**Product brief: robot that trims garden bushes**

**Who it is for**
- Research groups, each running one robot in its own test garden.
- They need a machine that drives to a bush by itself, looks at it and trims it with a cutter on an arm.
- They will move sensors and computers about during a project, with hand tools only.

**What it must do**
- Cut a bush's flank from 300 to 850 mm above the ground, up to 400 mm out from the robot's side.
- Cut the top of a 500 mm bush, up to 250 mm out.
- Cut green shoots up to 5 mm thick, coming from any direction.
- Carry 0.4 kg at the cutter besides the tool itself, with the arm stretched out level.
- Drive at 0.35 m/s or more, and climb a 10% lawn slope.
- Stand level and still while cutting, on ground that falls up to 4%.
- See all round for driving, and close up for cutting.
- Trim for an hour on one set of packs.

**Limits**
- Base within 900 x 700 mm, arm aside.
- No more than 35 kg, so that two people can lift it.
- Dry weather up to 40 °C, with wet grass and clippings from below.

**Safety**
- A stop that takes a 200 N slap, and a second one worked from out of the cutter's reach.
- Computers stay on after a stop.

**Must fit**
- 18 V, 4 Ah slide-on tool packs.
- The garden's 18 V charging dock: two contacts 64 mm apart, 102 mm above the ground.
- Two notebooks, 355 x 235 x 17 mm.
- A lidar 103 mm across, with a 1/4-20 thread and two 4 mm dowels 88.9 mm apart.

**Business**
- Three robots a year, at a middling price: working hours in the garden matter more than the last saving.
- The maker is a small robotics workshop. It will buy no injection moulds, and its deburring tumbler takes pieces up to about 300 mm.

The designer's answer:

**1. What the brief fixes first**

Two cases size the robot. The arm must hold tool and payload out level, and the base must not rock under it. The rest is reach, and room for equipment that will be moved about.

**2. A base that drives on wheels and cuts on legs**

- Two driven wheels and two casters turn on the spot without scrubbing the lawn, as four fixed driven wheels would.
- At 30 kg, slope and rolling drag of 10% each ask 294 N x 0.2 = 59 N. Two wheels of 200 mm at 4 N m give 80 N. At 250°/s they run 0.44 m/s.
- I could cut while standing on the wheels. With the casters swung inward, the edge of support beside the arm lies about 150 mm out: 294 N x 0.15 m = 44 N m against the arm's 33. That is thin, and casters swivel.
- Four electric legs move that edge to about 250 mm, for 73 N m. Each pushes 250 N, and its self-locking screw holds without power.
- The legs reach 36 mm (rear) and 44 mm (front) below the wheels. Between diagonal feet, 873 mm apart, that levels a 4.1% fall. It also lifts the chassis far enough for its battery to drop out below.

**3. An arm that can lay the cutter on any surface**

- A lifting mast with a short boom is simpler, but can't turn the cutter from a flank to a crown. Six rotary joints can, and the sixth keeps the cameras clear of the leaves.
- The hardest flank point puts the wrist's bend joint 625 mm from the shoulder joint. The links give 410 + 207.3 + 103.8 = 721 mm. A 300 mm upper arm would give 611 and fail.

**4. Torque, joint by joint**

Two actuator sizes serve six joints. Each has a frameless motor, a strain wave gear and a crossed roller bearing.

- Large: 0.3 N m x 160 x 0.7 = 33.6 N m rated, 42.9 peak. A 100:1 set would give 21.
- Small: 0.085 x 100 x 0.7 = 6 N m rated, 9.9 peak.
- J1 is vertical and carries almost no weight once the legs have levelled the robot.
- J2 needs an estimated 32.9 N m with the arm out level; its gear bears a mean 34.
- J3 needs 15.1 N m.
- J4 and J5 need 4.7 N m; their gears bear 7.7.
- J6 carries the cutter motor off its axis: 0.7 kg x 9.81 x 0.14 m = 1 N m.
- The upper arm's 60 x 44 mm tube with 3.2 mm walls sees about 5 MPa, so strength doesn't set its wall.

There are no brakes. Without supply, relays short the windings and the arm sinks slowly. Holding it there is missed: before release, J2 and J3 need brakes that close without supply, for 33.3 / 160 = 0.21 N m and 15.1 / 160 = 0.09 N m at the motor's shaft. Encoder rings, driver board and slip ring fill the room behind the motors, so the brakes' type and place, and the housings and links round them, have still to be worked out. At 100 g, J3's adds 0.1 x 9.81 x 0.41 = 0.4 N m of the 0.7 that J2 has to spare; any in the wrist would overload it, so the cutter will still sink from there. That stays open: J2 needs a stronger motor and gear set, so that J4 and J5 can have brakes too.

**5. A cutter that keeps its torque to itself**

- A reciprocating bar has a preferred direction and shakes the cameras beside it. A 125 mm disc of ten fingers cuts from any side.
- A free disc would put up to 20 N m into J6, which peaks at 9.9. So the blade shears against a fixed guide of twelve fingers, and the cutting torque closes inside the tool. Ten against twelve means that only two pairs line up at once.
- A 100 W motor drives through 32:1 and a 2:1 bevel stage. At a stall the fingertips push 20 / 0.0625 = 320 N.
- The motor lies square to the blade's axis, which keeps the tool short. Shims set gear backlash and the 0.1 mm blade gap. One screw frees the blade.

**6. A frame that users can rearrange**

- A welded frame is stiffer for its weight, but every moved sensor would mean drilling. Slotted 20 x 20 mm profile takes M5 nuts anywhere.
- A front leg's full 250 N acts 320 mm ahead of the arm: 80 N m. On one rail's 735 mm³ that is 109 MPa; 6063-T6 yields at about 170.
- Wheel motors, main board and battery sit below, in a sealed tub.

**7. Eyes**

- Five stereo pairs in a pentagon round the arm's first joint look out every 72°. The lidar stands on a deck in front.
- Two more pairs ride on the cutter, with baselines of 50 and 100 mm: one for close work, one for the approach.

**8. Power, stop and cables**

- Four packs hold 4 x 18 V x 4 Ah = 288 Wh. Each has a diode, so that a full pack can't charge an empty one. A converter makes 24 V for arm and cutter.
- The wheels have their own 18 V battery, which charges through the nose.
- A palm button on the tail and a radio stop open the same relay chain. Arm, cutter, legs and wheels lose drive; the computers don't.
- The slap acts 45 mm behind the console's two screws: 9 N m. The console's back bears on the shelf's rear bar some 15 mm below its 5 mm lip, which so takes a pull of 9 / 0.015 = 600 N. The button stands off the middle, but even on half the lip's 395 mm² that is 3 MPa; sintered PA12 breaks at about 48.
- Supply and bus run inside the arm through slip rings. The cutter's two leads run outside in a spiral conduit, so software keeps J1, J4 and J6 within half a turn while it is fitted.

**Making three a year**

- Frame: profile sawn, drilled and tapped in jigs. Members over 300 mm are deburred by hand.
- Plates: 6061-T6, laser cut and mostly tumbled, so flat outlines with holes.
- Leg brackets, boxes, guards, wheels and the two wrist links: sintered PA12. Undercuts cost nothing; the front leg shoes and the docks' contact pockets get 0.4 mm of room.
- Tub and lid: ABS formed over raised tools, with 3° draft and generous radii.
- Shoulder, upper arm, forearm: A356 sand-cast round cores, sockets bored. Carbon fibre would be lighter, but needs moulds and bonded seats.
- Arm base and actuator housings: turned 6061-T6.
- Blade and guide: 420 stainless, laser cut, hardened and ground.
- Bought: leg actuators, casters, motors, gear sets, bearings, slip rings, converter, relays, cameras, computers.

**Assembly and service**

1. Screw frame, shelf and outriggers together; add arm plate and deck with their equipment.
2. Fit power box, relays and stop console.
3. Close the tub on its motors and board, and bolt it up from below. Add battery, wheels, casters and nose.
4. Fit the legs, pack docks and camera ring.
5. Build the arm from base to wrist, plugging each lead before its link closes. Lower it onto its post.
6. Screw on the trimmer. The power box's lid, notebooks and packs go on last.

The power box's lid slides off sideways after two screws.

**Check against the brief**

- Flank and top reach: met by the joints, 625 mm needed at most and 721 available; the conduit's slack and the clearance beside the legs are to be tested.
- 0.4 kg held out level: to be tested; the estimate is 32.9 of 33.6 N m without brakes, and 33.3 with them. The 1% margin that this leaves is the arm's weakest spot; faster moves draw on the peak. For an estimate, and at 40 °C, that is too little, so the stronger J2 is needed here as well.
- 5 mm shoots: to be tested.
- Speed: met, 0.44 m/s for 0.35. 10% slope: met on paper, 59 of 80 N, or 69 at 35 kg; to be tested on wet grass.
- Levelling on 4%: met, 4.1% at the worst, on the diagonal. Standing still under the cutter: to be tested. On soft soil a bare 17 mm ball foot would press its 250 N in with 1.1 MPa, so four clip-on discs of 80 mm, sintered in PA12, come with the robot and bring that to 0.05 MPa. How far they sink into wet lawn is to be tested.
- One hour: 288 Wh / 175 W (cutter 100, arm 25, electronics 50) = 1.6 h before losses; to be tested.
- All-round and close view: provided; coverage to be tested.
- Base: met, 808 x 594 mm of 900 x 700, and 824 x 636 mm with the foot discs on and the legs up.
- Mass: estimated at 30 kg, but the parts may add up to 33 to 35, close to the limit even without brakes; to be weighed. Above 35, the pack docks, now solid blocks, must be hollowed first.
- Heat and wet grass: to be tested. The leg drivers are for short strokes only, and the notebooks lie open to rain.
- 200 N slap: met on paper; to be tested. Second stop: to be tested. A receiver alone stops nothing, so it is bought with its hand transmitter, which must be tried from beyond the cutter's reach before release. Live computers: met, as the stop doesn't cut their 12 V. Holding the arm after a stop: missed until J2 and J3 have brakes, and at the wrist until J4 and J5 do. It sinks, so nobody may stand under it.
- Packs, dock, notebooks, lidar: met, at the given sizes. The contact bezel stands 2 mm ahead of the bumper's strips, so a flat wall touches it first. The strips must grow from 6 to 9 mm to take that knock.
- Rearranging with hand tools: met. The frame's own slot nuts go in only at a bar's open end, so a bag of 40 M5 hammer nuts, which turn in from the slot's face, comes with the robot. Router, mini PC and lidar stand on drilled plates, where a single set of holes would tie each to one spot. Spare holes let router and mini PC change places, each turned by 90°, and the lidar stand 65 mm further forward. The screws of router and mini PC go in from below, where the tub's lid leaves only 20 mm under the plate, so the tub must come off first.
- Price: not costed; bought units, castings and sintering must be priced before it can be called middling. No made piece needs an injection mould.

The model doesn't show these changes yet: it still lacks the brakes on J2 and J3 and the room for them, the stronger J2 and the wrist's brakes, the thicker bumper strips, the clip-on discs for the feet, which must be drawn before they can be sintered, and the hammer nuts.

design.py (build123d, millimetres) builds the pieces and their assembly, and ends with product, the parts list, where each made piece names the folder of its shop programs. Its other words: bodies: what moves as one, the first standing still; joins: how the copies of a body hold; joints: a tree, each at 0 in the pose drawn; stops: copies that meet at the end of a range; couples: gears, screws, belts and cables; rolls: how it runs on the floor; cables: drawn only; order: each copy with the way it comes from, and how far; show: about six seconds of the product at work; along: threaded on before the wire is fixed; yearly: how many are made in a year; spec: the ratings, loads, sizes and flows of such a product; drives: what moves each axis; tools: tool points with their payload. Part 1 of 6:

FILE: design.py
"""TrimBot2020 garden robot: a mower chassis in a profile frame, four stabiliser legs, a six-axis arm and a bush trimmer.

The nose points to +x. The arm stands on the z axis.
"""

import math
from collections import defaultdict, namedtuple
from contextlib import contextmanager
from functools import cache

from build123d import *


# ---------------------------------------------------------------- sizes

X, Y, Z = Vector(1, 0, 0), Vector(0, 1, 0), Vector(0, 0, 1)
SIDES = (-1, 1)  # right, left
ON_FLOOR = (Align.CENTER, Align.CENTER, Align.MIN)

# Metric screws: ISO 261 pitches, ISO 273 clearance holes
PITCH = {2: 0.4, 2.5: 0.45, 3: 0.5, 4: 0.7, 5: 0.8, 6: 1, 8: 1.25, 12: 1.75}
CLEAR = {2: 2.4, 2.5: 2.9, 3: 3.4, 4: 4.5, 5: 5.5, 6: 6.6, 8: 9}
PILOT = 2.3  # for ST2.9 screws in nylon
SLIP = 0.4  # the room that a printed piece leaves for what goes between two of its faces
LEAD_IN = 0.3
SEAT_TIGHT, SHAFT_TIGHT, BOND = 0.008, 0.005, 0.03  # bearing seats M7, their shafts k5, and the play for retaining compound

# Frame, of 20 x 20 profile with 6 mm slots
BAR, HALF = 20, 10
LOW_Z, SHELF_Z = 150, 232
RAIL_Y, SHELF_Y, REAR_POST_Y = 140, 185, 165
SHELF_FRONT, SHELF_REAR, SHELF_BARS = -70, -340, (-280, -133)
CROSS_X = (-45, 125, 290)
REAR_POST_FOOT = 112
BUMPER_X, BUMPER_LENGTH, LINK_Y = 375, 240, 60
STRUT_X, STRUT_ANGLE, STRUT_END, CORNER_AT = 190, 45, 140, 122
CORNER_LENGTH, STUB_AT, STUB_LENGTH = 120, 90, 57
BRACE_FOOT, BRACE_ANGLE, BRACE_LENGTH = (64, 178), 50, 92
CORE_THREAD, FRAME_WASHER = 14, (5.3, 15, 1.2)  # ISO 7093
HEAD_RELIEF = (16, 4.2)  # in what lies over such a washer and its screw
ARM_PLATE, DECK, CASTER_PLATE = 5, 3, 5
FRAME_TOP, FRAME_BOTTOM, SHELF_TOP = LOW_Z + HALF, LOW_Z - HALF, SHELF_Z + HALF
KNEE_RISE, KNEE_TAB, KNEE_WIDTH, KNEE_SHEET = 38, 22, 18, 3

# Mower chassis
TUB_REAR, TUB_FRONT, TUB_Y, TUB_FLOOR, TUB_DRAFT = -322, 125, 122, 45, 3
TUB_WALL, LID_WALL, GASKET = 2.62, 2.62, 2  # what forming leaves of 4 and 3 mm sheet
FOAM, SEALING_WASHER = 3, 1  # the gaskets are squeezed by a third, to GASKET
RIM_REAR, RIM_FRONT, RIM_Y = -350, 150, 149
RIM_Z = FRAME_BOTTOM - LID_WALL - GASKET - TUB_WALL
HUMP_REAR, HUMP_FRONT, HUMP_Y, HUMP_TOP, HOOD_HEIGHT = -315, -98, 115, 184, 20
AXLE_X, WHEEL_D, WHEEL_Y, WHEEL_WIDTH, RIM_D, LUGS = -222, 200, 205, 40, 160, 24
AXLE_Z, AXLE_D, AXLE_FLATS, AXLE_END = WHEEL_D / 2, 12, 8, 194
MOTOR_FACE_Y, WHEEL_MOTOR_D, WHEEL_MOTOR_LENGTH, WHEEL_MOTOR_BOLTS = 108, 60, 58, 44
BRACKET_SHEET, BRACKET_WIDTH, BRACKET_FOOT, BRACKET_TOP, BRACKET_HEIGHT, BRACKET_BORE, BRIDGE = 4, 70, 42, 28, 90, 22.4, 3
CASTER_X, CASTER_Y, CASTER_D, CASTER_TRAIL, CASTER_BOLTS = 225, 150, 100, 35, (60, 45)
CASTER_TOP = FRAME_BOTTOM - CASTER_PLATE
CASTER_SWIVEL = -90
NOSE_PLAN = ((329, -149), (350, -132), (372, -100), (386, -50), (390, 0))
NOSE_FOOT, NOSE_WALL, NOSE_LEAN, NOSE_BEVEL, NOSE_ROUND, NOSE_BACK, BEZEL, BEZEL_Z = 50, 3.5, 11, 13, 14, 315, (126, 54), 112
MOWER_PACK, MOWER_PACK_X, MAIN_BOARD_X = (80, 150, 62), -110, 30
HATCH_OPENING, HATCH_LAND, HATCH, HATCH_FRAME = (90, 160), 16, 3, 5  # in the tub's floor, under the battery
HATCH_TOP = TUB_FLOOR - GASKET
MAIN_BOARD, MAIN_BOARD_HOLES = (90, 120), (80, 110)

# Legs: bought linear actuators
LEG_WIDTH, LEG_DEPTH, LEG_LENGTH = 58, 35, 175
LEG_MID = (LEG_WIDTH - LEG_DEPTH) / 2
LEG_PORTS = [(LEG_MID + x * 25, y * 13.5) for x in SIDES for y in SIDES]
LEG_BOLT_X, LEG_BOLT_Z, LEG_EYE_Z = 28, (12, 39), 180
CASE_HEIGHT, LEG_LID, LEG_WIRE = 25, 3, (28, 9)
STROKE, LEG_OUT = 100, 10
ROD_D, ROD_END, BALL_D, BALL_DROP = 20, -26, 17, 30
GUIDE_BUSH, ROD_HEAD = 12, (24, 16)
FRONT_LEG, FRONT_LEAN = (177, 109), 7  # along the strut, and height
REAR_LEG, REAR_LEAN = (-385, 203, 117), 6

# Pedestal and equipment
BASE_Z = FRAME_TOP + ARM_PLATE
POST, POST_HEIGHT, POST_BORES = 40, 50, 30
RING_R, RING_Z, RING_HEIGHT, RING_FLOOR, RING_LID, RING_HOLE = 104, 314, 33, 4, 3, 92
RING_APOTHEM = RING_R * math.cos(math.pi / 5)
RING_POSTS_FRONT, RING_POSTS_REAR = (62, 22), (SHELF_FRONT, 20)
BASELINE, CAMERA_R, CAMERA_Z = 32, 58, 17
RING_WINDOW, RING_OPENING, WINDOW_SCREW_SPACING = 92, (72, 17), (83, 15)
FPGA_BOX, FPGA_FACE, FPGA_LID, FPGA_LID_SPACING = (24, 98, 54), -72, 2, (88, 44)
CARRIER_CLIP_X, CLIP_WALL, CLIP_WIDTH, CLIP_RISE, CLIP_RIM, CLIP_SADDLE = -68, 3.5, 26, 22, 21, 13
LIDAR_X, LIDAR_D, RISER, LIDAR_PINS = 168, 103, 6, 88.9
ROUTER, ROUTER_AT = (28, 130, 134), (88, 20)
PC, PC_AT = (96, 38, 110), (22, 71)
# Sealed units, each with two threads in its floor: size, and place on the arm plate or, turned over, under the deck
SEALED_UNITS = {"Fuse box": ((44, 28, 34), (22, 109)), "Brake chopper": ((56, 28, 24), (84, 109)), "Lidar interface": ((70, 48, 24), (207, -62))}
DECK_WAY, DECK_WAY_D = (149, 68), 20  # for the lidar's leads
SERVO, SERVO_AT, SERVO_HOLES = (115, 75, 24), (40, -84), 105
CONVERTER_Y, POWER_Y, POWER_Z, POWER_BOARD, POWER_HOLES = 80, -81, 220, (88, 66), (80, 58)
POWER_BOX, BOX_WALL, BOX_RIM, ENTRY, ENTRY_ROWS = (98, 78, 28), 2.5, 4.5, (76, 11.5, 25.5), (15, 22)  # the entry's length, and from where to where it lies off the box's back
POWER_LID, LID_TONGUE, LID_EAR = 5, (44, 4, 2.4), (9, 24)  # the tongue's width, length and thickness; the ears' diameter, and how far each lies off the middle
CONSOLE, CONSOLE_X, CONSOLE_WALL, CONSOLE_BACK, CONSOLE_LIP, STOP_Y, KEY_Y = (65, 90, 24), -385, 5, 8, 19, 22, -24
ISOLATOR_Z, FUSE_HOLDER_Y, PANEL_HOLE = 100, -44, 22.5
JACK_Y, FPGA_SUPPLY_Y = 6, -12
NOTEBOOK, NOTEBOOK_X = (235, 355, 17), -211
PACK, PACK_X, PACK_Z, DOCK_WALL, DOCK_RAIL_TOP = (75, 48, 112), (-21, 62), 34, 6, 110
TONGUE_X, TONGUE_Z, TONGUE, HOOK, HOOK_RAMP, RAIL_LEAD = (1.5, 14), (120, 157), 2.4, 2, 15, (2, 3.5)

BASE_LENGTH, SHOULDER_LENGTH, UPPER_LENGTH, FORE_LENGTH, WRIST_LENGTH, FORE_OFFSET = 156.8, 118.7, 410, 207.3, 103.8, 9.8
POSE = (232, 80, 44, 70, 94, -29)
J2_RANGE, J3_RANGE, J5_RANGE = 133, 161, 115
SKIN, LINK_GAP, SEAT_PLAY, BAND_WALL, BAND_GRIP = 2.5, 0.3, 0.2, 1.6, 0.6
CAST_WALL, SOCKET_PLAY = 3.2, 0.04  # of the aluminium links, whose sockets are bored
CLAMP_AT, CORE_WINDOW, PLUG_HEAD = 170, 20, (24, 1.2)  # the upper arm's two windows for core and gate are plugged, and lie under the clamp
BASE_D, BASE_WAIST, BASE_FLOOR, BASE_ROOM, BASE_POCKET = 76, 60, 58, 64, 54
CLAMP_WIDTH, CLAMP_WALL, CARRIER_D, CLAMP_EYE_Y = 40, 5, 30, 80
RIB, RIB_PITCH, RIB_FROM = 4, 10, 3  # the spiral rib starts this far from the carrier's end
FITTING, FITTING_THREAD, FITTING_PANEL, FITTING_SEAT, LEAD_D, LEAD_APART = (36, 26), (32, 13), 6, 4, 6, 4.5  # the carrier's end fittings
GLAND_THREAD, GLAND_HEIGHT, GLAND_PANEL, GLAND_NUT = (12, 11), 18, 7, (15, 3)  # M12 x 1.5 glands on motor guard and camera
TIE_AT, TIE_SLANT, TIE_CORD = 125, 40, 5
TIE_LOOP = [(14, 4), (-4, 6), (-23, 11), (-40, 19), (-50, 33), (-39, 47), (-21, 52), (-3, 58), (15, 63), (33, 68), (51, 71), (64, 58), (66, 40), (63, 21), (51, 7), (33, 4)]
CONTROLLER_D, CONTROLLER_SPACER, CONTROLLER_BOLTS = 62, 5, 54
CONTROLLER_Z = BASE_FLOOR + CONTROLLER_SPACER
SOCKET_Z, SOCKET_SPREAD, SOCKET_FACE, SOCKET_SEAT = 76, 24, 37, 18  # to either side of the FPGA box's lead, and below the box

# Short-cup strain wave gear sets, to the catalogue: the circular spline's diameter, bolt circle and width; the set's length; the cup and the bore round it;
# the cup's boss with its height, bore, bolt circle and screws
GearSet = namedtuple("GearSet", "d bolts width length cup room boss boss_height bore cup_bolts cup_screw ratio")
SIZE_20 = GearSet(70, 62, 6, 14, 51, 56.5, 32, 3, 16, 24, 4, 160)
SIZE_14 = GearSet(50, 44, 4.5, 11, 36, 38, 23, 2.5, 11, 17, 3, 100)
SPLINE_SCREWS, CUP_SCREWS, GEAR_EFFICIENCY = 6, 9, 0.7

# Joint actuators in two sizes, along z from the gap between the links
# torque: the motor's, in N m at its rated current; amps: rated and peak. The gear sets bear a mean torque of 34 and 7.7 N m
Actuator = namedtuple("Actuator", "d race ring gear stator stator_bore barrel sleeve band torque amps speed")
LARGE = Actuator(74.5, 50, 61, SIZE_20, 50, 30, 57, 82, 22, 0.3, (1.8, 2.3), 36)
SMALL = Actuator(58, 30, 41, SIZE_14, 35, 23, 45, 64, 19, 0.085, (0.6, 1), 48)
RADIAL_Z, RADIAL_SCREWS = 6, 6
OUTPUT_TOP, OUTPUT_FLOOR, OUTPUT_WEB, HOUSING_TOP, HOUSING_BACK = 9.5, 6, 3.3, 0.3, -11
RACE_TOP, RACE_BOTTOM, HUB_END, COVER_GAP = 1, -4, -5.5, 0.2  # the roller rings come 5 +0/-0.075 wide: the cover stands off the housing, and bears on the narrowest too
HUB_LAND, HUB_RELIEF = 1.5, 0.2  # the inner ring sits on this land; above it the hub is this much smaller, so that it doesn't spread the ring as it dishes
COVER_TOP, COVER_SCREWS, GLAND_FLOOR, SEAL_CORD, SEAL_SQUEEZE = 3.1, 6, 1.9, 1, 0.13
SPLINE_BACK, FLANGE_BACK, BARREL_BACK, PLATE_BACK = -15, -19, -32, -41  # these and what follows lie further back by a longer gear set's setback
FRONT_SEAT, REAR_SEAT, THIN_BEARING, SEAT_LIP = -20, -35, (15, 21, 4), 19
STATOR_TOP, STATOR_BOTTOM, MAGNET_SEAT, SHAFT_TOP, SHAFT_END_D, SHAFT_FLAT, SHAFT_BORE = -20.5, -30.5, 17, -10, 14, 6.5, 11
WINDING_HEAD, HEAD_PLAY = 3, 0.5  # the coils stand out of each end of the iron, into a groove of the housing and one of the end plate
RELIEF_ARCS, RELIEF_WIDTH, RELIEF_DEPTH = ((25, 75), (105, 155), (225, 315)), 6, 0.5  # in the small end plate's rim, under the board's live vias and tracks
TUBE_D, TUBE_BORE, TUBE_HEAD, ENCODER_FACE, TRACK_BORE, BOARD = 10, 8, 15, -39, 20, 1.6
CAPSULE_D, CAPSULE_Z, CAPSULE_LENGTH, CAPSULE_STEM, BUS_SOCKET = 12.5, 7.5, 20, 4, (15, 9, 4.5)

# Link skins. A row is a section: y and z of its inner edge, y and z of its outer edge, half its width, and how full it is
SHOULDER_ROWS = [(-41.5, 11.3, 41.5, 11.3, 41.5, 2), (-39.5, 23, 41.7, 22, 40.5, 2), (-30, 39, 42.5, 36, 37.5, 2), (-13, 52, 44, 50, 34.5, 2.1),
                 (3, 62, 46, 66, 33.5, 2.2), (12, 69, 48, 86, 35, 2.2), (15, 73.5, 48.5, 110, 39, 2.25), (15, 76, 44, 136, 41, 2.2),
                 (14, 76.9, 34, 153, 41.5, 2.1), (12.7, 77.15, 22, 159.6, 41.5, 2.03), (11.3, 77.2, 11.3, 160.2, 41.5, 2)]
FOREARM_ROWS = [(-22.7, 9.8, 42.3, 9.8, 32.5, 2), (-22.2, 25, 42, 25, 32.2, 2), (-19, 48, 41, 48, 30, 2), (-8, 75, 41, 75, 27, 2.1),
                (3, 105, 44, 105, 26.5, 2.2), (10, 135, 49, 137, 30, 2.3), (15, 154, 54, 166, 35, 2.3), (17.5, 162, 58, 200, 40, 2.5),
                (16.5, 164.6, 55.5, 230, 41.5, 2.5), (15, 165.5, 42, 245.5, 41.5, 2.25), (13, 165.75, 25, 248.8, 41.5, 2.05), (11.3, 165.8, 11.3, 248.8, 41.5, 2)]
INNER_WRIST_ROWS = [(-32.5, 9.8, 32.5, 9.8, 32.5, 2), (-31.3, 19, 33, 18, 32, 2), (-23, 33, 34, 30, 30, 2), (-8, 45, 37, 44, 27, 2.1),
                    (7, 56, 44, 59, 26, 2.2), (14, 64, 51, 77, 28.5, 2.4), (15.5, 68.5, 55, 100, 32, 2.8), (14.5, 70.3, 52.5, 124, 32.5, 2.8),
                    (13, 71, 40, 134.8, 32.5, 2.35), (11.3, 71.25, 23, 136.3, 32.5, 2.05), (9.8, 71.3, 9.8, 136.3, 32.5, 2)]
OUTER_WRIST_ROWS = [(-32.5, 9.8, 32.5, 9.8, 32.5, 2), (-31.3, 19, 32.7, 18, 32, 2), (-23, 33, 33, 30, 30, 2), (-8, 45, 35, 44, 27, 2.1),
                    (7, 56, 39, 60, 26, 2.2), (13, 64, 43, 78, 28, 2.3), (14.5, 68.5, 44, 100, 31.5, 2.4), (14, 70.3, 40, 120, 32.5, 2.3),
                    (12.7, 71, 31, 131.5, 32.5, 2.1), (11.2, 71.25, 20, 135.7, 32.5, 2.02), (9.8, 71.3, 9.8, 136.3, 32.5, 2)]
UPPER_TUBE = (8, 52, 30, 2.4)  # inner y, outer y, half width, fullness
UPPER_ROOT_ROWS = [(8, -130, 52, -130, 30, 2.4), (8, -100, 52.5, -98, 31, 2.4), (10, -70, 55, -62, 34, 2.4), (15, -50, 58, -32, 38, 2.45),
                   (17.5, -45, 59, -6, 40.5, 2.5), (16.5, -42.7, 56.5, 23, 41.5, 2.5), (15, -41.8, 43, 38.5, 41.5, 2.25),
                   (13, -41.55, 25, 41.5, 41.5, 2.05), (11.3, -41.5, 11.3, 41.5, 41.5, 2)]  # z from the joint's axis
UPPER_END_ROWS = [(8, -130, 52, -130, 30, 2.4), (8, -100, 51.5, -98, 31, 2.4), (10, -70, 50, -62, 34, 2.35), (14, -50, 47, -30, 38, 2.3),
                  (15, -44, 43, 0, 40.5, 2.2), (14.3, -42.3, 36, 24, 41.5, 2.1), (13.4, -41.8, 27, 36, 41.5, 2.05),
                  (12.3, -41.55, 18.5, 40.5, 41.5, 2.02), (11.3, -41.5, 11.3, 41.5, 41.5, 2)]

# Trimmer, along z from the last joint; the motor lies toward -x and the cameras toward +y
ADAPTER_WALL, GEARBOX_Z, GEARBOX_LENGTH, GEARBOX_D, GEARBOX_BORE, GEARBOX_BOLTS = 3, 50, 38, 58, 44, 51
GEARBOX, GEARBOX_PAD, RELIEF_D, RELIEF_AT = 62, 30, 30, 11.5  # over its two pads, and their width
MOTOR_Z, GEARBOX_FRONT = GEARBOX_Z + GEARBOX_LENGTH / 2, GEARBOX_Z + GEARBOX_LENGTH
NECK_D, NECK_LENGTH, NECK_SPIGOT, NECK_BOLTS, NECK_FLANGE, GEARHEAD_D, GEARHEAD_BOLTS = 40, 57, 26, 31, 5, 56, 48
MOTOR_WAIST = (48, 44, 48)  # across, and from where to where behind the gearhead's face
NECK_BORE, NECK_FLOOR, NOSE_WAIST, NOSE_D, NOSE_MOUTH, NOSE_BOLTS = 37, 9, 37, 44, 27, 52.5
WHEEL_ROOM, WHEEL_ROOM_Z = 47, 77.5  # the gearbox is bored wider from here to its front
PINION_BEARING, REAR_BEARING, FRONT_BEARING = (8, 22, 7), (12, 32, 10), (12, 28, 8)  # 608, 6201 and 6001
PINION_TEETH, BEVEL_TEETH, SPINDLE_D, SPINDLE_FLATS, PINION_SHAFT_D, PINION_FLATS, FAR_SEAT = 15, 30, 12, 9, 8, 6, 26.5
MODULE, PRESSURE_ANGLE, TOOTH_FACE, BACKLASH = 1.5, 20, 8.5, 0.1  # a stalled blade, 20 N m, puts 1070 N on a tooth and 340 MPa in its root
SHIM = 0.5  # picked at assembly: under neck and nose for the gears' backlash, under the guide for the blade's gap
GUIDE_Z, GUIDE, BLADE, BLADE_GAP, BLADE_D, BLADE_ROOT, BLADE_FINGERS, GUIDE_FINGERS, GUIDE_BOLTS = 119, 2, 2, 0.1, 125, 44, 10, 12, 36
BLADE_Z, NOSE_SHOULDER, FRONT_BEARING_Z = GUIDE_Z + GUIDE + BLADE_GAP, 92, 108
FLATS_PLAY = 0.06  # comes off both shafts, across their flats
DRIVER_D, DRIVER_FLATS, WASHER_D = 22, (7, 9), 36
GUARD_FROM, GUARD_TO, GUARD_R, GUARD_BOX, GUARD_WALL, GUARD_GAP = 73, 194, 34, (40, 60), 2, 1
CAMERA_BOX, CAMERA_Y, CAMERA_BACK, CAMERA_SPLIT, CAMERA_FRONT, MARKER, MARKER_SHEET, GLAZING = (166, 54), 87, 36, 60, 94, 42, 1, 1.5
COLLAR_Z, COLLAR_WIDTH, COLLAR_EYE, COLLAR_TURN = 14, 12, 58, 20

# ---------------------------------------------------------------- features that many pieces share

# at: where a screw's head bears, or the mouth of a tapped hole. well: room for the head, across and high. fine: a pitch that isn't the coarse one
Bore = namedtuple("Bore", "at along d depth tap thread sink well point fine", defaults=(0, 0, 0, None, False, 0))


def polar(r, angle, z=0.0):
    return Vector(r * math.cos(math.radians(angle)), r * math.sin(math.radians(angle)), z)


def circle_of(d, count, z, first=45):
    return [polar(d / 2, first + k * 360 / count, z) for k in range(count)]


def corners(size, z=0.0):
    return [Vector(x * size[0] / 2, y * size[1] / 2, z) for x in SIDES for y in SIDES]


def facing(at, z_dir, x_dir=None):
    return Plane(origin=Vector(at), x_dir=x_dir, z_dir=z_dir).location


def point(frame, *at):
    return (frame * Pos(Vector(*at))).position


def toward(frame, *way):
    return (point(frame, *way) - frame.position).normalized()


def plain(at, along, d, depth, well=None):
    return Bore(Vector(at), Vector(along), d, depth, well=well)


def clear(at, along, m, depth, well=None):
    return plain(at, along, CLEAR[m], depth, well)


def sunk(at, along, m, depth, well=None):
    """Countersunk for ISO 10642."""
    return Bore(Vector(at), Vector(along), CLEAR[m], depth, sink=2.24 * m, well=well)


def tapped(at, along, m, thread, through=False):
    return Bore(Vector(at), Vector(along), round(m - PITCH[m], 2), thread + (0 if through else 1.6 * PITCH[m]), m, thread, point=not through)


def carried(holes, frame):
    return [h._replace(at=point(frame, h.at), along=toward(frame, h.along)) for h in holes]


def drill(holes):
    """Cuts these holes into the piece that is being built."""
    tools = []
    for h in holes:
        r, mouth = h.d / 2, (h.sink or h.tap or h.d) / 2
        outline = [(0, -h.well[1]), (h.well[0] / 2, -h.well[1]), (h.well[0] / 2, 0)] if h.well else [(0, 0)]
        outline += [(mouth, 0)] if outline[-1] != (mouth, 0) else []
        outline += [(r, mouth - r)] if h.sink else [(mouth, h.thread)] if h.tap else []
        if not h.tap or h.depth > h.thread:
            outline += [(r, h.thread)] * bool(h.tap) + [(r, h.depth)]
        outline += [(0, h.depth + 0.6 * r * h.point)]
        tools.append(facing(h.at, h.along) * Solid.revolve(Face(Wire.make_polygon([(x, 0, z) for x, z in outline])), 360, Axis.Z))
    add(tools, mode=Mode.SUBTRACT)


def half_section(*points):
    """The sketch of a round piece. A point is (diameter, z), or (diameter, z, chamfer)."""
    flat, outline = [Vector(p[0] / 2, p[1]) for p in points], []
    for k, p in enumerate(points):
        near = (flat[k - 1], flat[(k + 1) % len(flat)])
        outline += [flat[k] + (q - flat[k]).normalized() * p[2] for q in near] if len(p) > 2 else [flat[k]]
    return Face(Wire.make_polygon([(p.X, 0, p.Y) for p in outline]))


def ring_section(inside, outside, low, high, edge=LEAD_IN):
    return half_section((inside, low, edge), (outside, low, edge), (outside, high, edge), (inside, high, edge))


def block(x, y, z, mode=Mode.ADD):
    """A box between the limits of each axis."""
    add(Solid.make_box(abs(x[1] - x[0]), abs(y[1] - y[0]), abs(z[1] - z[0]), Plane(origin=(min(x), min(y), min(z)))), mode=mode)


def boss(at, along, d, length, mode=Mode.ADD):
    add(Solid.make_cylinder(d / 2, length, Plane(origin=Vector(at), z_dir=Vector(along))), mode=mode)


def d_section(d, flat, z, play=0.0):
    """A shaft with one flat, on +x."""
    with BuildSketch(Plane.XY.offset(z)) as section:
        Circle((d + play) / 2)
        with Locations((flat + (d + play) / 2, 0)):
            Rectangle(d, d, mode=Mode.SUBTRACT)
    return section.sketch


def two_flats(d, across, z, play=0.0):
    """A shaft with a flat on +x and one on -x."""
    with BuildSketch(Plane.XY.offset(z)) as section:
        Circle((d + play) / 2)
        Rectangle(across + play, 2 * d, mode=Mode.INTERSECT)
    return section.sketch


def oval(y0, z0, y1, z1, half, full):
    """A link's section from its inner to its outer edge; full is 2 for an ellipse."""
    mid, long = Vector(0, y0 + y1, z0 + z1) / 2, Vector(0, y0 - y1, z0 - z1) / 2
    axes, step, edges = [long, X * half, -long, X * -half], math.pi / 12, []
    for u, v in zip(axes, axes[1:] + axes[:1]):
        turns = [(math.cos(k * step), math.sin(k * step)) for k in range(7)]
        points = [mid + (u * c + v * s) / (abs(c) ** full + abs(s) ** full) ** (1 / full) for c, s in turns]
        edges.append(Edge.make_spline(points, [v * step, u * -step], parameters=list(range(7)), scale=False))
    return Face(Wire(edges))


def even(rows, count):
    """Rows at even steps, on curves that pass through the given ones and never overshoot them."""
    steps = [(math.dist(a[:2], b[:2]) + 2 * math.dist(a[2:4], b[2:4])) / 3 for a, b in zip(rows, rows[1:])]
    rates = [[(v - u) / h for u, v in zip(a, b)] for a, b, h in zip(rows, rows[1:], steps)]
    slopes = [rates[0], *([2 * p * q / (p + q) if p * q > 0 else 0 for p, q in zip(a, b)] for a, b in zip(rates, rates[1:])), rates[-1]]
    out = []
    for i in range(count):
        s, k = i * sum(steps) / (count - 1), 0
        while k < len(steps) - 1 and s > steps[k]:
            s, k = s - steps[k], k + 1
        t, h = s / steps[k], steps[k]
        out.append([(1 + 2 * t) * (1 - t) ** 2 * a + t * (1 - t) ** 2 * h * p + t * t * (3 - 2 * t) * b + t * t * (t - 1) * h * q
                    for a, b, p, q in zip(rows[k], rows[k + 1], slopes[k], slopes[k + 1])])
    return out


def skin(rows, wall=0.0, count=24):
    """The sections of a link's outside, or with a wall those of the room inside."""
    rows, sections = even(rows, count), []
    for k, row in enumerate(rows):
        edges = []
        for i, side in ((0, 1), (2, -1)):
            if 0 < k < len(rows) - 1:
                inward = Vector(rows[k + 1][i + 1] - rows[k - 1][i + 1], rows[k - 1][i] - rows[k + 1][i]).normalized()
            else:
                inward = Vector(row[2] - row[0], row[3] - row[1]).normalized()
            edges += [row[i] + side * wall * inward.X, row[i + 1] + side * wall * inward.Y]
        sections.append(oval(*edges, row[4] - wall, row[5]))
    return sections


def on_cone(teeth, mate, share, height):
    """Diameter and z on a bevel gear whose apex is z = 0: at a share of the way out to its heel, and so many modules off the pitch cone."""
    cone, length = math.atan2(teeth, mate), MODULE * math.hypot(teeth, mate) / 2
    return 2 * share * (length * math.sin(cone) + height * MODULE * math.cos(cone)), share * (length * math.cos(cone) - height * MODULE * math.sin(cone))


def cut_bevel_teeth(teeth, mate, apex, first):
    """Straight teeth with spherical involute flanks; the first gap lies at this angle."""
    cone = math.atan2(teeth, mate)
    base = math.asin(math.sin(cone) * math.cos(math.radians(PRESSURE_ANGLE)))
    involute = lambda g: math.acos(min(math.cos(g) / math.cos(base), 1)) / math.sin(base) - math.acos(min(math.tan(base) / math.tan(g), 1))
    half_gap = lambda g: math.degrees((math.pi + BACKLASH / MODULE) / (2 * teeth) + involute(g) - involute(cone))
    slopes = [d / 2 / z for d, z in (on_cone(teeth, mate, 1, height) for height in (-1.25, -0.6, 0, 0.6, 1.2))]
    sections = []
    for z in (on_cone(teeth, mate, share, 0)[1] for share in (0.5, 1.3)):
        left, right = ([polar(z * slope, way * half_gap(math.atan(slope)), apex + z) for slope in slopes] for way in SIDES)
        sections.append(Wire([Edge.make_spline(left), Edge.make_line(left[-1], right[-1]), Edge.make_spline(right[::-1]), Edge.make_line(right[0], left[0])]))
    gap = Solid.make_loft(sections, ruled=True)
    add([Rot(0, 0, first + k * 360 / teeth) * gap for k in range(teeth)], mode=Mode.SUBTRACT)


def bevel_rim(teeth, mate, apex, back):
    """The toothed part of a bevel gear's section, from the toe round to so many modules behind the heel."""
    toe = 1 - 2 * TOOTH_FACE / (MODULE * math.hypot(teeth, mate))
    return [(d, apex + z) for d, z in (on_cone(teeth, mate, share, height) for share, height in ((toe, -1.6), (toe, 1), (1, 1), (1, -back)))]


# ---------------------------------------------------------------- standard parts

KEY = {2: 1.5, 2.5: 2, 3: 2.5, 4: 3, 5: 4, 6: 5}
SMALL_KEY = {2.5: 1.5, 3: 2, 4: 2.5, 5: 3, 6: 4, 6.35: 4}


def key_socket(across, top, depth):
    with BuildSketch(Plane.XY.offset(top)) as hexagon:
        RegularPolygon(across / 2, 6, major_radius=False)
    extrude(hexagon.sketch, -depth, mode=Mode.SUBTRACT)


@cache
def make_cap_screw(m, length):
    head = {2: 3.8, 2.5: 4.5, 3: 5.5, 4: 7, 5: 8.5, 6: 10}[m]
    with BuildPart() as screw:
        revolve(half_section((0, -length), (m, -length, 0.1 * m), (m, 0), (head, 0), (head, m, 0.08 * m), (0, m)), Axis.Z)
        key_socket(KEY[m], m, 0.55 * m)
    return screw.part


@cache
def make_button_screw(m, length):
    head, high = {3: 5.7, 4: 7.6, 5: 9.5, 6: 10.5, 6.35: 11.1}[m], 0.55 * m
    with BuildPart() as screw:
        revolve(half_section((0, -length), (m, -length, 0.1 * m), (m, 0), (head, 0), (head, 0.15 * high), (0.78 * head, 0.65 * high), (0.44 * head, high), (0, high)), Axis.Z)
        key_socket(SMALL_KEY[m], high, 0.6 * high)
    return screw.part


@cache
def make_sunk_screw(m, length):
    with BuildPart() as screw:
        revolve(half_section((0, -length), (m, -length, 0.1 * m), (m, -0.62 * m), (2.24 * m, 0), (0, 0)), Axis.Z)
        key_socket(SMALL_KEY[m], 0, 0.44 * m)
    return screw.part


@cache
def make_tapping_screw(length):
    with BuildPart() as screw:
        revolve(half_section((0, -length), (0.6, -length), (2.9, 2.3 - length), (2.9, 0), (5.5, 0), (5.5, 1.4), (3.6, 2.4), (0, 2.4)), Axis.Z)
        block((-1.4, 1.4), (-0.3, 0.3), (1.1, 2.4), Mode.SUBTRACT)
        block((-0.3, 0.3), (-1.4, 1.4), (1.1, 2.4), Mode.SUBTRACT)
    return screw.part


@cache
def make_axle_bolt():
    with BuildPart() as bolt:
        with BuildSketch():
            RegularPolygon(6.5, 6, major_radius=False)
        extrude(amount=5.3)
        boss((0, 0, 0), -Z, 8, 55)
    return bolt.part


@cache
def make_axle_nut():
    with BuildPart() as nut:
        with BuildSketch():
            RegularPolygon(6.5, 6, major_radius=False)
        extrude(amount=6.8)
        revolve(half_section((0, 6.8), (12.2, 6.8), (10.4, 9.2), (0, 9.2)), Axis.Z)
        boss((0, 0, 0), Z, 8, 9.2, Mode.SUBTRACT)
    return nut.part


@cache
def make_ring(inside, outside, low, high, edge=LEAD_IN):
    """Bearing rings, washers, spacers, magnets and inserts."""
    with BuildPart() as ring:
        revolve(ring_section(inside, outside, low, high, edge), Axis.Z)
    return ring.part


@cache
def make_o_ring(bore, cord):
    with BuildPart() as ring:
        Torus((bore + cord) / 2, cord / 2)
    return ring.part


@cache
def make_dowel(d, length):
    with BuildPart() as pin:
        revolve(half_section((0, 0), (d, 0, d / 10), (d, length, d / 10), (0, length)), Axis.Z)
    return pin.part


@cache
def make_thin_nut():
    with BuildPart() as nut:
        with BuildSketch():
            RegularPolygon(3.5, 6, major_radius=False)
            Circle(2, mode=Mode.SUBTRACT)
        extrude(amount=2)
    return nut.part


@cache
def make_slot_nut(m, slot, lip, wide, high):
    """z = 0 is the profile's face."""
    with BuildPart() as nut:
        with BuildSketch(Plane.XZ):
            half = [(slot / 2 - 0.1, -0.6), (slot / 2 - 0.1, -lip), (wide / 2, -lip), (wide / 2, -lip - 1.6), (wide / 2 - high + 1.6, -lip - high)]
            Polygon(*[(-x, z) for x, z in half], *half[::-1], align=None)
        extrude(amount=m, both=True)
        boss((0, 0, 0), -Z, m, lip + high, Mode.SUBTRACT)
    return nut.part


# ---------------------------------------------------------------- joint actuators


def radial(d, z):
    return [(p, -polar(1, math.degrees(math.atan2(p.Y, p.X)))) for p in circle_of(d, RADIAL_SCREWS, z, 0)]


def radial_threads(a, z):
    return [tapped(p, way, 3, 5.4 if a is LARGE else 4.2) for p, way in radial(a.d, z)]


def radial_seats(a, z):
    return [sunk(p, way, 3, (a.sleeve - a.d) / 2 + 0.2, well=(6.72, 0.3)) for p, way in radial(a.sleeve - 0.4, z)]


def rated_torque(a):
    return a.torque * a.gear.ratio * GEAR_EFFICIENCY


def flange_d(a):
    return a.d - 2


def hub_gap(a):
    """The hub stands off the flange by this much, more than the rings' tolerance. Its screws dish it like a disc spring until it seats."""
    return 0.15 if a is LARGE else 0.1


def neck_d(a):
    """Where the seal runs."""
    return a.race + 6


def setback(a):
    return SPLINE_BACK - RACE_BOTTOM + a.gear.length


def spline_top(a):
    return RACE_BOTTOM - a.gear.length + a.gear.width


def spline_screw(a):
    return 14 if a is LARGE else 12


def spline_bolts(a, z):
    return circle_of(a.gear.bolts, SPLINE_SCREWS, z, 15)


def cup_bolts(a, z):
    return circle_of(a.gear.cup_bolts, CUP_SCREWS, z, 30)


def board_bolts(a, z):
    return circle_of(a.barrel - 3.5, 3, z, 90)


def cover_holes(a):
    return [sunk(p, -Z, 2.5, COVER_TOP - HOUSING_TOP) for p in circle_of(a.ring + 6, COVER_SCREWS, COVER_TOP, 45)]


def gear_housing_holes(a):
    reach = spline_screw(a) - (SPLINE_BACK - FLANGE_BACK) - a.gear.width
    return (radial_threads(a, -RADIAL_Z) + [tapped(p, Z, 3, reach + 0.8) for p in spline_bolts(a, spline_top(a))]
            + [tapped(h.at + h.along * h.depth, -Z, 2.5, 6) for h in cover_holes(a)])


@cache
def make_gear_housing(a):
    seat, floor = a.ring - SEAT_TIGHT, spline_top(a)
    with BuildPart() as housing:
        revolve(half_section((a.gear.room, floor), (a.gear.d, floor), (a.gear.d, floor - 2, LEAD_IN), (flange_d(a), floor - 2, LEAD_IN), (flange_d(a), HOUSING_BACK),
                             (a.d, HOUSING_BACK, LEAD_IN), (a.d, -1.5), (a.d - 1, -0.5), (a.d - 1, HOUSING_TOP), (seat, HOUSING_TOP, LEAD_IN), (seat, RACE_BOTTOM),
                             (a.gear.room, RACE_BOTTOM)), Axis.Z)
        drill(gear_housing_holes(a))
    return housing.part


@cache
def make_bearing_cover(a):
    """Clamps the outer ring, on which it is centred, and holds the seal on the weather side."""
    bore, gland, under = neck_d(a) + 0.4, neck_d(a) + 2 * (SEAL_CORD - SEAL_SQUEEZE), HOUSING_TOP + COVER_GAP
    with BuildPart() as cover:
        revolve(half_section((bore, RACE_TOP), (a.ring + BOND, RACE_TOP), (a.ring + BOND, under, 0.2), (a.ring + 12.5, under), (a.ring + 12.5, COVER_TOP),
                             (gland, COVER_TOP, 0.2), (gland, GLAND_FLOOR), (bore, GLAND_FLOOR)), Axis.Z)
        drill(cover_holes(a))
    return cover.part


def cup_holes(a):
    return [clear(p, Z, a.gear.cup_screw, a.gear.boss_height) for p in cup_bolts(a, RACE_BOTTOM - a.gear.boss_height)]


def output_holes(a):
    return radial_threads(a, RADIAL_Z) + [tapped(p, Z, a.gear.cup_screw, OUTPUT_FLOOR, through=True) for p in cup_bolts(a, 0)]


def dish_d(a):
    return a.d - 15


@cache
def make_output_flange(a):
    spigot, head = a.race - BOND, [(TUBE_HEAD + 2, OUTPUT_FLOOR), (TUBE_HEAD + 2, OUTPUT_FLOOR - setback(a))] if setback(a) else []
    with BuildPart() as flange:
        revolve(half_section((TUBE_D, 0), (spigot, 0, LEAD_IN), (spigot, RACE_TOP), (a.race + 3, RACE_TOP), (a.race + 3, RACE_TOP + 0.5), (neck_d(a), RACE_TOP + 0.5, LEAD_IN),
                             (neck_d(a), OUTPUT_WEB), (a.d, OUTPUT_WEB), (a.d, OUTPUT_TOP, 0.5), (dish_d(a), OUTPUT_TOP, LEAD_IN), (dish_d(a), OUTPUT_FLOOR), *head,
                             (TUBE_D, OUTPUT_FLOOR - setback(a), LEAD_IN)), Axis.Z)
        drill(output_holes(a))
    return flange.part


def hub_holes(a):
    return [clear(p, -Z, a.gear.cup_screw, -RACE_BOTTOM) for p in cup_bolts(a, 0)]


@cache
def make_output_hub(a):
    """Clamps the inner ring against the output flange, and centres the flexspline's boss."""
    seat, land, relief = a.race + SHAFT_TIGHT, RACE_BOTTOM + HUB_LAND, a.race - HUB_RELIEF
    with BuildPart() as hub:
        revolve(half_section((a.gear.bore, RACE_BOTTOM), (a.gear.boss, RACE_BOTTOM), (a.gear.boss, HUB_END, LEAD_IN), (a.race + 3, HUB_END, LEAD_IN), (a.race + 3, RACE_BOTTOM),
                             (seat, RACE_BOTTOM), (seat, land), (relief, land + LEAD_IN), (relief, -hub_gap(a), LEAD_IN), (a.gear.bore, -hub_gap(a))), Axis.Z)
        drill(hub_holes(a))
    return hub.part


def flange_holes(a):
    return [clear(p, Z, 3, SPLINE_BACK - FLANGE_BACK) for p in spline_bolts(a, FLANGE_BACK)]


def barrel_flutes(a):
    """Room for the heads of the flange's screws."""
    return [plain(p, Z, 6, FLANGE_BACK - BARREL_BACK) for p in spline_bolts(a, BARREL_BACK)]


def board_threads(a):
    return [tapped(p, Z, 2, 6.2) for p in board_bolts(a, BARREL_BACK)]


def head_groove(a):
    """Its inside and outside diameters."""
    return a.stator_bore + 1, a.stator - 2


FRONT_GROOVE, REAR_GROOVE = STATOR_TOP + WINDING_HEAD + HEAD_PLAY, STATOR_BOTTOM - WINDING_HEAD - HEAD_PLAY


@cache
def make_motor_housing(a, grooved=True):
    outside, seat_top, rim = THIN_BEARING[1] - SEAT_TIGHT, FRONT_SEAT + THIN_BEARING[2], SPLINE_BACK + 1.5
    with BuildPart() as housing:
        revolve(half_section((a.stator, BARREL_BACK, LEAD_IN), (a.barrel, BARREL_BACK), (a.barrel, FLANGE_BACK), (flange_d(a), FLANGE_BACK, LEAD_IN),
                             (flange_d(a), rim, LEAD_IN), (a.gear.d, rim, LEAD_IN), (a.gear.d, SPLINE_BACK), (SEAT_LIP, SPLINE_BACK),
                             (SEAT_LIP, seat_top), (outside, seat_top), (outside, FRONT_SEAT, LEAD_IN), (a.stator - 2, FRONT_SEAT),
                             (a.stator - 2, STATOR_TOP), (a.stator, STATOR_TOP)), Axis.Z)
        if grooved:
            add(make_ring(*head_groove(a), STATOR_TOP, FRONT_GROOVE, 0), mode=Mode.SUBTRACT)
        drill(barrel_flutes(a) + flange_holes(a) + board_threads(a))
    return housing.part


def lead_hole(a):
    return polar(a.barrel / 2 - 7.5, 270, REAR_SEAT + THIN_BEARING[2])


def end_plate_holes(a):
    return [plain(p, Z, 2.2, BARREL_BACK - PLATE_BACK) for p in board_bolts(a, PLATE_BACK)] + [plain(lead_hole(a), -Z, 4, 5)]


def rim_reliefs(a):
    """Their middle lines. The large board has only ground on its rim, which it cools through."""
    return [Edge.make_circle(a.barrel / 2 - 2, start_angle=start, end_angle=end) for start, end in RELIEF_ARCS] if a is SMALL else []


@cache
def make_end_plate(a, grooved=True):
    """It slides over the rear bearing, with retaining compound, so that no press force goes through the balls."""
    outside, top = THIN_BEARING[1] + BOND, REAR_SEAT + THIN_BEARING[2]
    with BuildPart() as plate:
        revolve(half_section((a.barrel - 8, PLATE_BACK), (a.barrel, PLATE_BACK, LEAD_IN), (a.barrel, BARREL_BACK), (a.stator, BARREL_BACK), (a.stator, top, LEAD_IN),
                             (outside, top, LEAD_IN), (outside, REAR_SEAT), (SEAT_LIP, REAR_SEAT), (SEAT_LIP, REAR_SEAT - 1), (a.barrel - 8, REAR_SEAT - 1)), Axis.Z)
        if grooved:
            add(make_ring(*head_groove(a), REAR_GROOVE, top, 0), mode=Mode.SUBTRACT)
            for arc in rim_reliefs(a):
                with BuildSketch(Plane.XY.offset(PLATE_BACK)):
                    SlotArc(arc, RELIEF_WIDTH)
                extrude(amount=RELIEF_DEPTH, mode=Mode.SUBTRACT)
        drill(end_plate_holes(a))
    return plate.part


@cache
def make_lead_bush():
    """Lines the end plate's hole for the motor's leads."""
    with BuildPart() as bush:
        revolve(half_section((2.6, -5.8), (5.4, -5.8), (5.4, -5), (4.3, -5), (4.3, -3, LEAD_IN), (2.6, -3)), Axis.Z)
    return bush.part


@cache
def make_rotor_shaft():
    seat, top, end = THIN_BEARING[0] + SHAFT_TIGHT, SHAFT_TOP, ENCODER_FACE + 1.3
    with BuildPart() as shaft:
        revolve(half_section((SHAFT_BORE, end), (SHAFT_END_D, end, LEAD_IN), (SHAFT_END_D, REAR_SEAT - 1.3), (seat, REAR_SEAT - 1.3, 0.2), (seat, REAR_SEAT + THIN_BEARING[2]),
                             (MAGNET_SEAT, REAR_SEAT + THIN_BEARING[2], LEAD_IN), (MAGNET_SEAT, FRONT_SEAT, LEAD_IN), (seat, FRONT_SEAT), (seat, SPLINE_BACK, 0.2),
                             (SHAFT_END_D, SPLINE_BACK), (SHAFT_END_D, top, LEAD_IN), (SHAFT_BORE, top)), Axis.Z)
        block((SHAFT_FLAT, seat), (-seat, seat), (SPLINE_BACK, top), Mode.SUBTRACT)  # turns the wave generator
    return shaft.part


@cache
def make_wire_tube():
    """Its head holds the slip ring."""
    top = CAPSULE_Z + 7.5
    with BuildPart() as tube:
        revolve(half_section((TUBE_BORE, ENCODER_FACE, 0.2), (TUBE_D - 0.1, ENCODER_FACE, 0.2), (TUBE_D - 0.1, 0), (TUBE_D - BOND, 1), (TUBE_D - BOND, OUTPUT_FLOOR),
                             (TUBE_HEAD, OUTPUT_FLOOR), (TUBE_HEAD, top, LEAD_IN), (CAPSULE_D, top, LEAD_IN), (CAPSULE_D, CAPSULE_Z), (TUBE_BORE, CAPSULE_Z)), Axis.Z)
    return tube.part


@cache
def make_flexspline(a):
    g = a.gear
    bottom, mouth = RACE_BOTTOM - g.boss_height, RACE_BOTTOM - g.length + 0.6
    with BuildPart() as cup:
        revolve(half_section((g.bore, bottom), (g.cup - 1, bottom), (g.cup - 1, mouth), (g.cup, mouth), (g.cup, bottom + 0.5), (g.boss - 0.02, bottom + 0.5),
                             (g.boss - 0.02, RACE_BOTTOM, LEAD_IN), (g.bore, RACE_BOTTOM)), Axis.Z)
        drill(cup_holes(a))
    return cup.part


@cache
def make_circular_spline(a):
    g, back = a.gear, RACE_BOTTOM - a.gear.length
    with BuildPart() as spline:
        revolve(ring_section(g.cup + 0.2, g.d - 0.02, back, spline_top(a)), Axis.Z)
        drill([clear(p, Z, 3, g.width) for p in spline_bolts(a, back)])
    return spline.part


@cache
def make_wave_generator(a):
    with BuildPart() as wave:
        revolve(half_section((0, SPLINE_BACK), (17, SPLINE_BACK), (17, SPLINE_BACK + 0.6), (a.gear.cup - 1.1, SPLINE_BACK + 0.6), (a.gear.cup - 1.1, SHAFT_TOP, LEAD_IN),
                             (0, SHAFT_TOP)), Axis.Z)
        extrude(d_section(SHAFT_END_D, SHAFT_FLAT, SPLINE_BACK, BOND), SHAFT_TOP - SPLINE_BACK, dir=Z, mode=Mode.SUBTRACT)
    return wave.part


@cache
def make_stator(a):
    with BuildPart() as stator:
        revolve(ring_section(a.stator_bore, a.stator - 0.04, STATOR_BOTTOM, STATOR_TOP), Axis.Z)
        inside, outside = head_groove(a)
        revolve(ring_section(inside + 2 * HEAD_PLAY, outside - 2 * HEAD_PLAY, STATOR_BOTTOM - WINDING_HEAD, STATOR_TOP + WINDING_HEAD, 1), Axis.Z)
        with BuildSketch(Plane.XY.offset(REAR_GROOVE)):  # between the twelve coils
            with PolarLocations(outside / 2 - 0.4, 12, 15):
                Rectangle((outside - inside) / 2 + 1, 1.2, align=(Align.MAX, Align.CENTER))
        extrude(amount=FRONT_GROOVE - REAR_GROOVE, mode=Mode.SUBTRACT)
    return stator.part


@cache
def make_motor_encoder():
    """Its chip looks at the inner edge of the track, where the field turns evenly. Its many poles keep that field from the output's chip"""
    with BuildPart() as ring:
        revolve(half_section((TRACK_BORE, ENCODER_FACE), (24, ENCODER_FACE), (24, REAR_SEAT - 1.3), (SHAFT_END_D + 0.04, REAR_SEAT - 1.3, LEAD_IN),
                             (SHAFT_END_D + 0.04, ENCODER_FACE + 1.3), (TRACK_BORE, ENCODER_FACE + 1.3)), Axis.Z)
    return ring.part


CAPSULE_TOP = CAPSULE_Z + CAPSULE_LENGTH


@cache
def make_slip_ring_rotor():
    with BuildPart() as rotor:
        revolve(half_section((0, PLATE_BACK - BOARD - 1), (CAPSULE_STEM, PLATE_BACK - BOARD - 1, LEAD_IN), (CAPSULE_STEM, CAPSULE_TOP - 2), (0, CAPSULE_TOP - 2)), Axis.Z)
    return rotor.part


@cache
def make_slip_ring_case():
    """On its end lies the bus lead's socket, open toward +y; a rib keys the plug."""
    wide, deep, high = BUS_SOCKET
    with BuildPart() as case:
        revolve(half_section((CAPSULE_STEM + 0.1, CAPSULE_Z), (CAPSULE_D - 0.04, CAPSULE_Z, LEAD_IN), (CAPSULE_D - 0.04, CAPSULE_TOP, LEAD_IN), (0, CAPSULE_TOP),
                             (0, CAPSULE_TOP - 1.9), (CAPSULE_STEM + 0.1, CAPSULE_TOP - 1.9)), Axis.Z)
        with Locations((0, 0, CAPSULE_TOP)):
            Box(*BUS_SOCKET, align=ON_FLOOR)
        block((1 - wide / 2, wide / 2 - 1), (-1, deep / 2), (CAPSULE_TOP + 0.8, CAPSULE_TOP + high - 0.8), Mode.SUBTRACT)
        block((3.5, 4.5), (-1, deep / 2), (CAPSULE_TOP + high - 1.3, CAPSULE_TOP + high))
    return case.part


def driver_board_d(a):
    return a.barrel + 2


def driver_board_holes(a):
    return [plain((p.X, -p.Y, BOARD), -Z, 2.2, BOARD) for p in board_bolts(a, 0)]


def driver_board_ways(a):
    """For the slip ring's stem and the motor's leads."""
    return [plain((0, 0, BOARD), -Z, CAPSULE_STEM + 0.1, BOARD), plain((0, -lead_hole(a).Y, BOARD), -Z, 3, BOARD)]

@cache
def make_driver_board(a):
    with BuildPart() as board:
        Cylinder(driver_board_d(a) / 2, BOARD, align=ON_FLOOR)
        drill(driver_board_holes(a) + driver_board_ways(a))
    return board.part


# ---------------------------------------------------------------- links

# A link's end: the actuator that it takes, where, and whether it slides over the output or over the housing
End = namedtuple("End", "a frame on_output")
Link = namedtuple("Link", "rows wall play ends sections", defaults=(24,))


def side_socket(length):
    return Pos(0, 0, length) * Rot(-90, 0, 0)


def socket_depth(end):
    return OUTPUT_TOP if end.on_output else -HOUSING_BACK


def socket_stop(end):
    return end.a.d - 4 if end.on_output else flange_d(end.a) + 0.6


def sleeve_length(a):
    return a.band / 2 + LINK_GAP


def socket_blend(end):
    """Where the back of the shoulder, rising at 45 degrees, ends inside the wall."""
    d = end.a.sleeve - 1.6
    return d, socket_depth(end) + 2 + (d - socket_stop(end)) / 2


def socket(end, play):
    """The sleeve at a link's end that slides over half an actuator, as far as a shoulder."""
    a, bore, depth, stop = end.a, end.a.d + play, socket_depth(end), socket_stop(end)
    return half_section((bore, LINK_GAP, 0.5), (a.sleeve, LINK_GAP), (a.sleeve, sleeve_length(a)), (a.sleeve - 1.6, sleeve_length(a)), socket_blend(end),
                        (stop, depth + 2), (stop, depth), (bore, depth))


def link_holes(link):
    return [h for end in link.ends for h in carried(radial_seats(end.a, RADIAL_Z), end.frame)]


UPPER_ROWS = ([(y0, -z0, y1, -z1, w, n) for y0, z0, y1, z1, w, n in UPPER_ROOT_ROWS[::-1]]
              + [(y0, z0 + UPPER_LENGTH, y1, z1 + UPPER_LENGTH, w, n) for y0, z0, y1, z1, w, n in UPPER_END_ROWS])
LINKS = {
    "Shoulder": Link(SHOULDER_ROWS, CAST_WALL, SOCKET_PLAY, (End(LARGE, Pos(0, 0, 0), True), End(LARGE, side_socket(SHOULDER_LENGTH), True))),
    "Upper arm": Link(UPPER_ROWS, CAST_WALL, SOCKET_PLAY, (End(LARGE, side_socket(0), False), End(LARGE, side_socket(UPPER_LENGTH), True)), 46),
    "Forearm": Link(FOREARM_ROWS, CAST_WALL, SOCKET_PLAY, (End(SMALL, Pos(0, FORE_OFFSET, 0), False), End(LARGE, side_socket(FORE_LENGTH), False))),
    "Inner wrist": Link(INNER_WRIST_ROWS, SKIN, SEAT_PLAY, (End(SMALL, Pos(0, 0, 0), True), End(SMALL, side_socket(WRIST_LENGTH), False))),
    "Outer wrist": Link(OUTER_WRIST_ROWS, SKIN, SEAT_PLAY, (End(SMALL, Pos(0, 0, 0), True), End(SMALL, side_socket(WRIST_LENGTH), True))),
}
CORE_WINDOWS = plain((0, 0, CLAMP_AT), Y, CORE_WINDOW, UPPER_TUBE[0] + UPPER_TUBE[1])


@cache
def make_link(name):
    link = LINKS[name]
    with BuildPart() as shell:
        loft(skin(link.rows, count=link.sections), clean=False)
        loft(skin(link.rows, link.wall, link.sections), mode=Mode.SUBTRACT, clean=False)
        for end in link.ends:
            add(end.frame * Solid.revolve(socket(end, link.play), 360, Axis.Z))
        drill(link_holes(link) + [CORE_WINDOWS] * (name == "Upper arm"))
    return shell.part


WINDOW_PLUGS = [facing((0, y, 0), way) for y, way in zip(UPPER_TUBE, (-Y, Y))]  # in the clamp's frame


@cache
def make_window_plug():
    """Its lip springs out behind the wall, and the clamp lies on its head"""
    (head, high), tight, lip = PLUG_HEAD, CORE_WINDOW + 0.8, -CAST_WALL - 1
    with BuildPart() as plug:
        revolve(half_section((0, -1.5), (15, -1.5), (15, lip - 2), (CORE_WINDOW - 1, lip - 2), (tight + 1, lip), (tight, lip), (tight, 0), (head, 0), (head, high), (0, high)), Axis.Z)
    return plug.part


def tube_section(z, grown=0.0):
    inner, outer, half, full = UPPER_TUBE
    return oval(inner - grown, z, outer + grown, z, half + grown, full)


BASE_END = End(LARGE, Pos(0, 0, BASE_LENGTH) * Rot(180, 0, 0), False)
BASE_TOP, BASE_FLARE = BASE_LENGTH - sleeve_length(LARGE), (LARGE.sleeve + 1 - BASE_D) / 2
FLARE_RADIUS = ((BASE_TOP - BASE_WAIST) ** 2 + BASE_FLARE**2) / (2 * BASE_FLARE)
SOCKET_ANGLES = {"Panel socket": FPGA_FACE - SOCKET_SPREAD, "USB socket": FPGA_FACE + SOCKET_SPREAD}
POCKET_CORNER = 5


def base_clamp_holes():
    return [clear((0, -POST / 2 - 8.4, z), Y, 6, 8.4, well=(13, 10)) for z in (POST_HEIGHT - 19.5, POST_HEIGHT - 6)]


def controller_holes(z=BOARD):
    return [plain(p, -Z, 3.2, BOARD) for p in circle_of(CONTROLLER_BOLTS, 3, z, 90)]


def socket_threads():
    return [Bore(polar(SOCKET_FACE, angle, SOCKET_Z), polar(-1, angle), 11, 7, 12, 7, well=(SOCKET_SEAT, 2), fine=1) for angle in SOCKET_ANGLES.values()]


def pocket_reliefs():
    """For the corners of the post."""
    return [plain(p, Z, 6.5, POST_HEIGHT + 1)._replace(point=True) for p in corners((POST - 6, POST - 6))]


def base_holes():
    return carried(radial_seats(LARGE, RADIAL_Z), BASE_END.frame) + [tapped(h.at, -Z, 3, 6.2) for h in controller_holes(BASE_FLOOR)] + socket_threads()


def base_pocket():
    """For a 40 x 40 profile."""
    with BuildSketch() as pocket:
        RectangleRounded(POST + SEAT_PLAY, POST + SEAT_PLAY, POCKET_CORNER + 0.5)
    return pocket.sketch


@cache
def make_arm_base():
    rim, seat, bore, stop = BASE_LENGTH - LINK_GAP, BASE_LENGTH - socket_depth(BASE_END), (LARGE.d + SOCKET_PLAY) / 2, socket_stop(BASE_END) / 2
    with BuildPart() as base:
        with BuildSketch(Plane.XZ):
            with BuildLine():
                flare = RadiusArc((BASE_D / 2, BASE_WAIST), (BASE_D / 2 + BASE_FLARE, BASE_TOP), FLARE_RADIUS)
                Polyline(flare @ 1, (LARGE.sleeve / 2, BASE_TOP), (LARGE.sleeve / 2, rim), (bore + 0.5, rim), (bore, rim - 0.5), (bore, seat), (stop, seat), (stop, 112),
                         (BASE_ROOM / 2, SOCKET_Z + 12), (BASE_ROOM / 2, BASE_FLOOR), (0, BASE_FLOOR), (0, 0), (BASE_D / 2 - 3, 0), (BASE_D / 2, 3), flare @ 0)
            make_face()
        revolve(axis=Axis.Z)
        extrude(base_pocket(), BASE_POCKET, mode=Mode.SUBTRACT)
        drill(pocket_reliefs() + base_clamp_holes() + base_holes())
    return base.part


NUT_BAR = (15, 5)


def nut_bar_threads():
    return [tapped((0, -NUT_BAR[1] / 2, h.at.Z), Y, 6, NUT_BAR[1], through=True) for h in base_clamp_holes()]


@cache
def make_nut_bar():
    """Stands on the arm plate in the post's slot, with its threads behind the holes of the base"""
    with BuildPart() as bar:
        Box(*NUT_BAR, POST_HEIGHT, align=ON_FLOOR)
        drill(nut_bar_threads())
    return bar.part


@cache
def make_panel_socket(key):
    """An M12 socket. The key of its coding stands at this angle."""
    with BuildPart() as body:
        revolve(half_section((0, -10), (12, -10, 0.5), (12, 0), (16, 0), (16, 3, 0.5), (10, 3), (10, -3), (0, -3)), Axis.Z)
        boss(polar(4.6, key, -3), Z, 2, 5)
    return body.part


@cache
def make_joint_ring(a):
    """A split band that grips the lower link and runs clear of the upper one. It is drawn before it is sprung open."""
    bore = a.sleeve - BAND_GRIP
    with BuildPart() as band:
        revolve(half_section((bore, -a.band / 2), (bore + 2 * BAND_WALL, -a.band / 2, 0.6), (bore + 2 * BAND_WALL, a.band / 2, 0.6),
                             (a.sleeve + 0.4, a.band / 2), (a.sleeve + 0.4, -0.5), (bore, -1)), Axis.Z)
        block((-0.3, 0.3), (-a.sleeve, 0), (-a.band, a.band), Mode.SUBTRACT)
    return band.part


def clamp_holes():
    return [plain((-6, y, z * 13), X, 3.2, 6) for y in (UPPER_TUBE[0] - CLAMP_WALL - 3.5, UPPER_TUBE[1] + CLAMP_WALL + 3.5) for z in SIDES]


@cache
def make_carrier_clamp(cap):
    """Half of the blue band, with its two flanges and half of the eye in which the cable carrier slides. The screws pass through the cap."""
    way = -1 if cap else 1
    with BuildPart() as clamp:
        extrude(tube_section(-CLAMP_WIDTH / 2, CLAMP_WALL), CLAMP_WIDTH, dir=Z)
        chamfer(clamp.edges().group_by(Axis.Z)[0] + clamp.edges().group_by(Axis.Z)[-1], 1.5)
        block((-6, 10), (UPPER_TUBE[0] - CLAMP_WALL - 8, UPPER_TUBE[1] + CLAMP_WALL + 8), (1.6 - CLAMP_WIDTH / 2, CLAMP_WIDTH / 2 - 1.6))
        boss((0, CLAMP_EYE_Y, -7), Z, CARRIER_D + 12, 14)
        boss((0, CLAMP_EYE_Y, -CLAMP_WIDTH), Z, CARRIER_D + 3, 2 * CLAMP_WIDTH, Mode.SUBTRACT)
        extrude(tube_section(-CLAMP_WIDTH, 0.02), 2 * CLAMP_WIDTH, dir=Z, mode=Mode.SUBTRACT)
        for at in WINDOW_PLUGS:
            boss(point(at, 0, 0, PLUG_HEAD[1]), toward(at, -Z), PLUG_HEAD[0] + 1, CLAMP_WALL, Mode.SUBTRACT)
        block((way * 0.6, -way * 60), (-20, 120), (-CLAMP_WIDTH, CLAMP_WIDTH), Mode.SUBTRACT)
        drill(clamp_holes() if cap else [h._replace(d=PILOT, depth=16) for h in clamp_holes()])
    return clamp.part
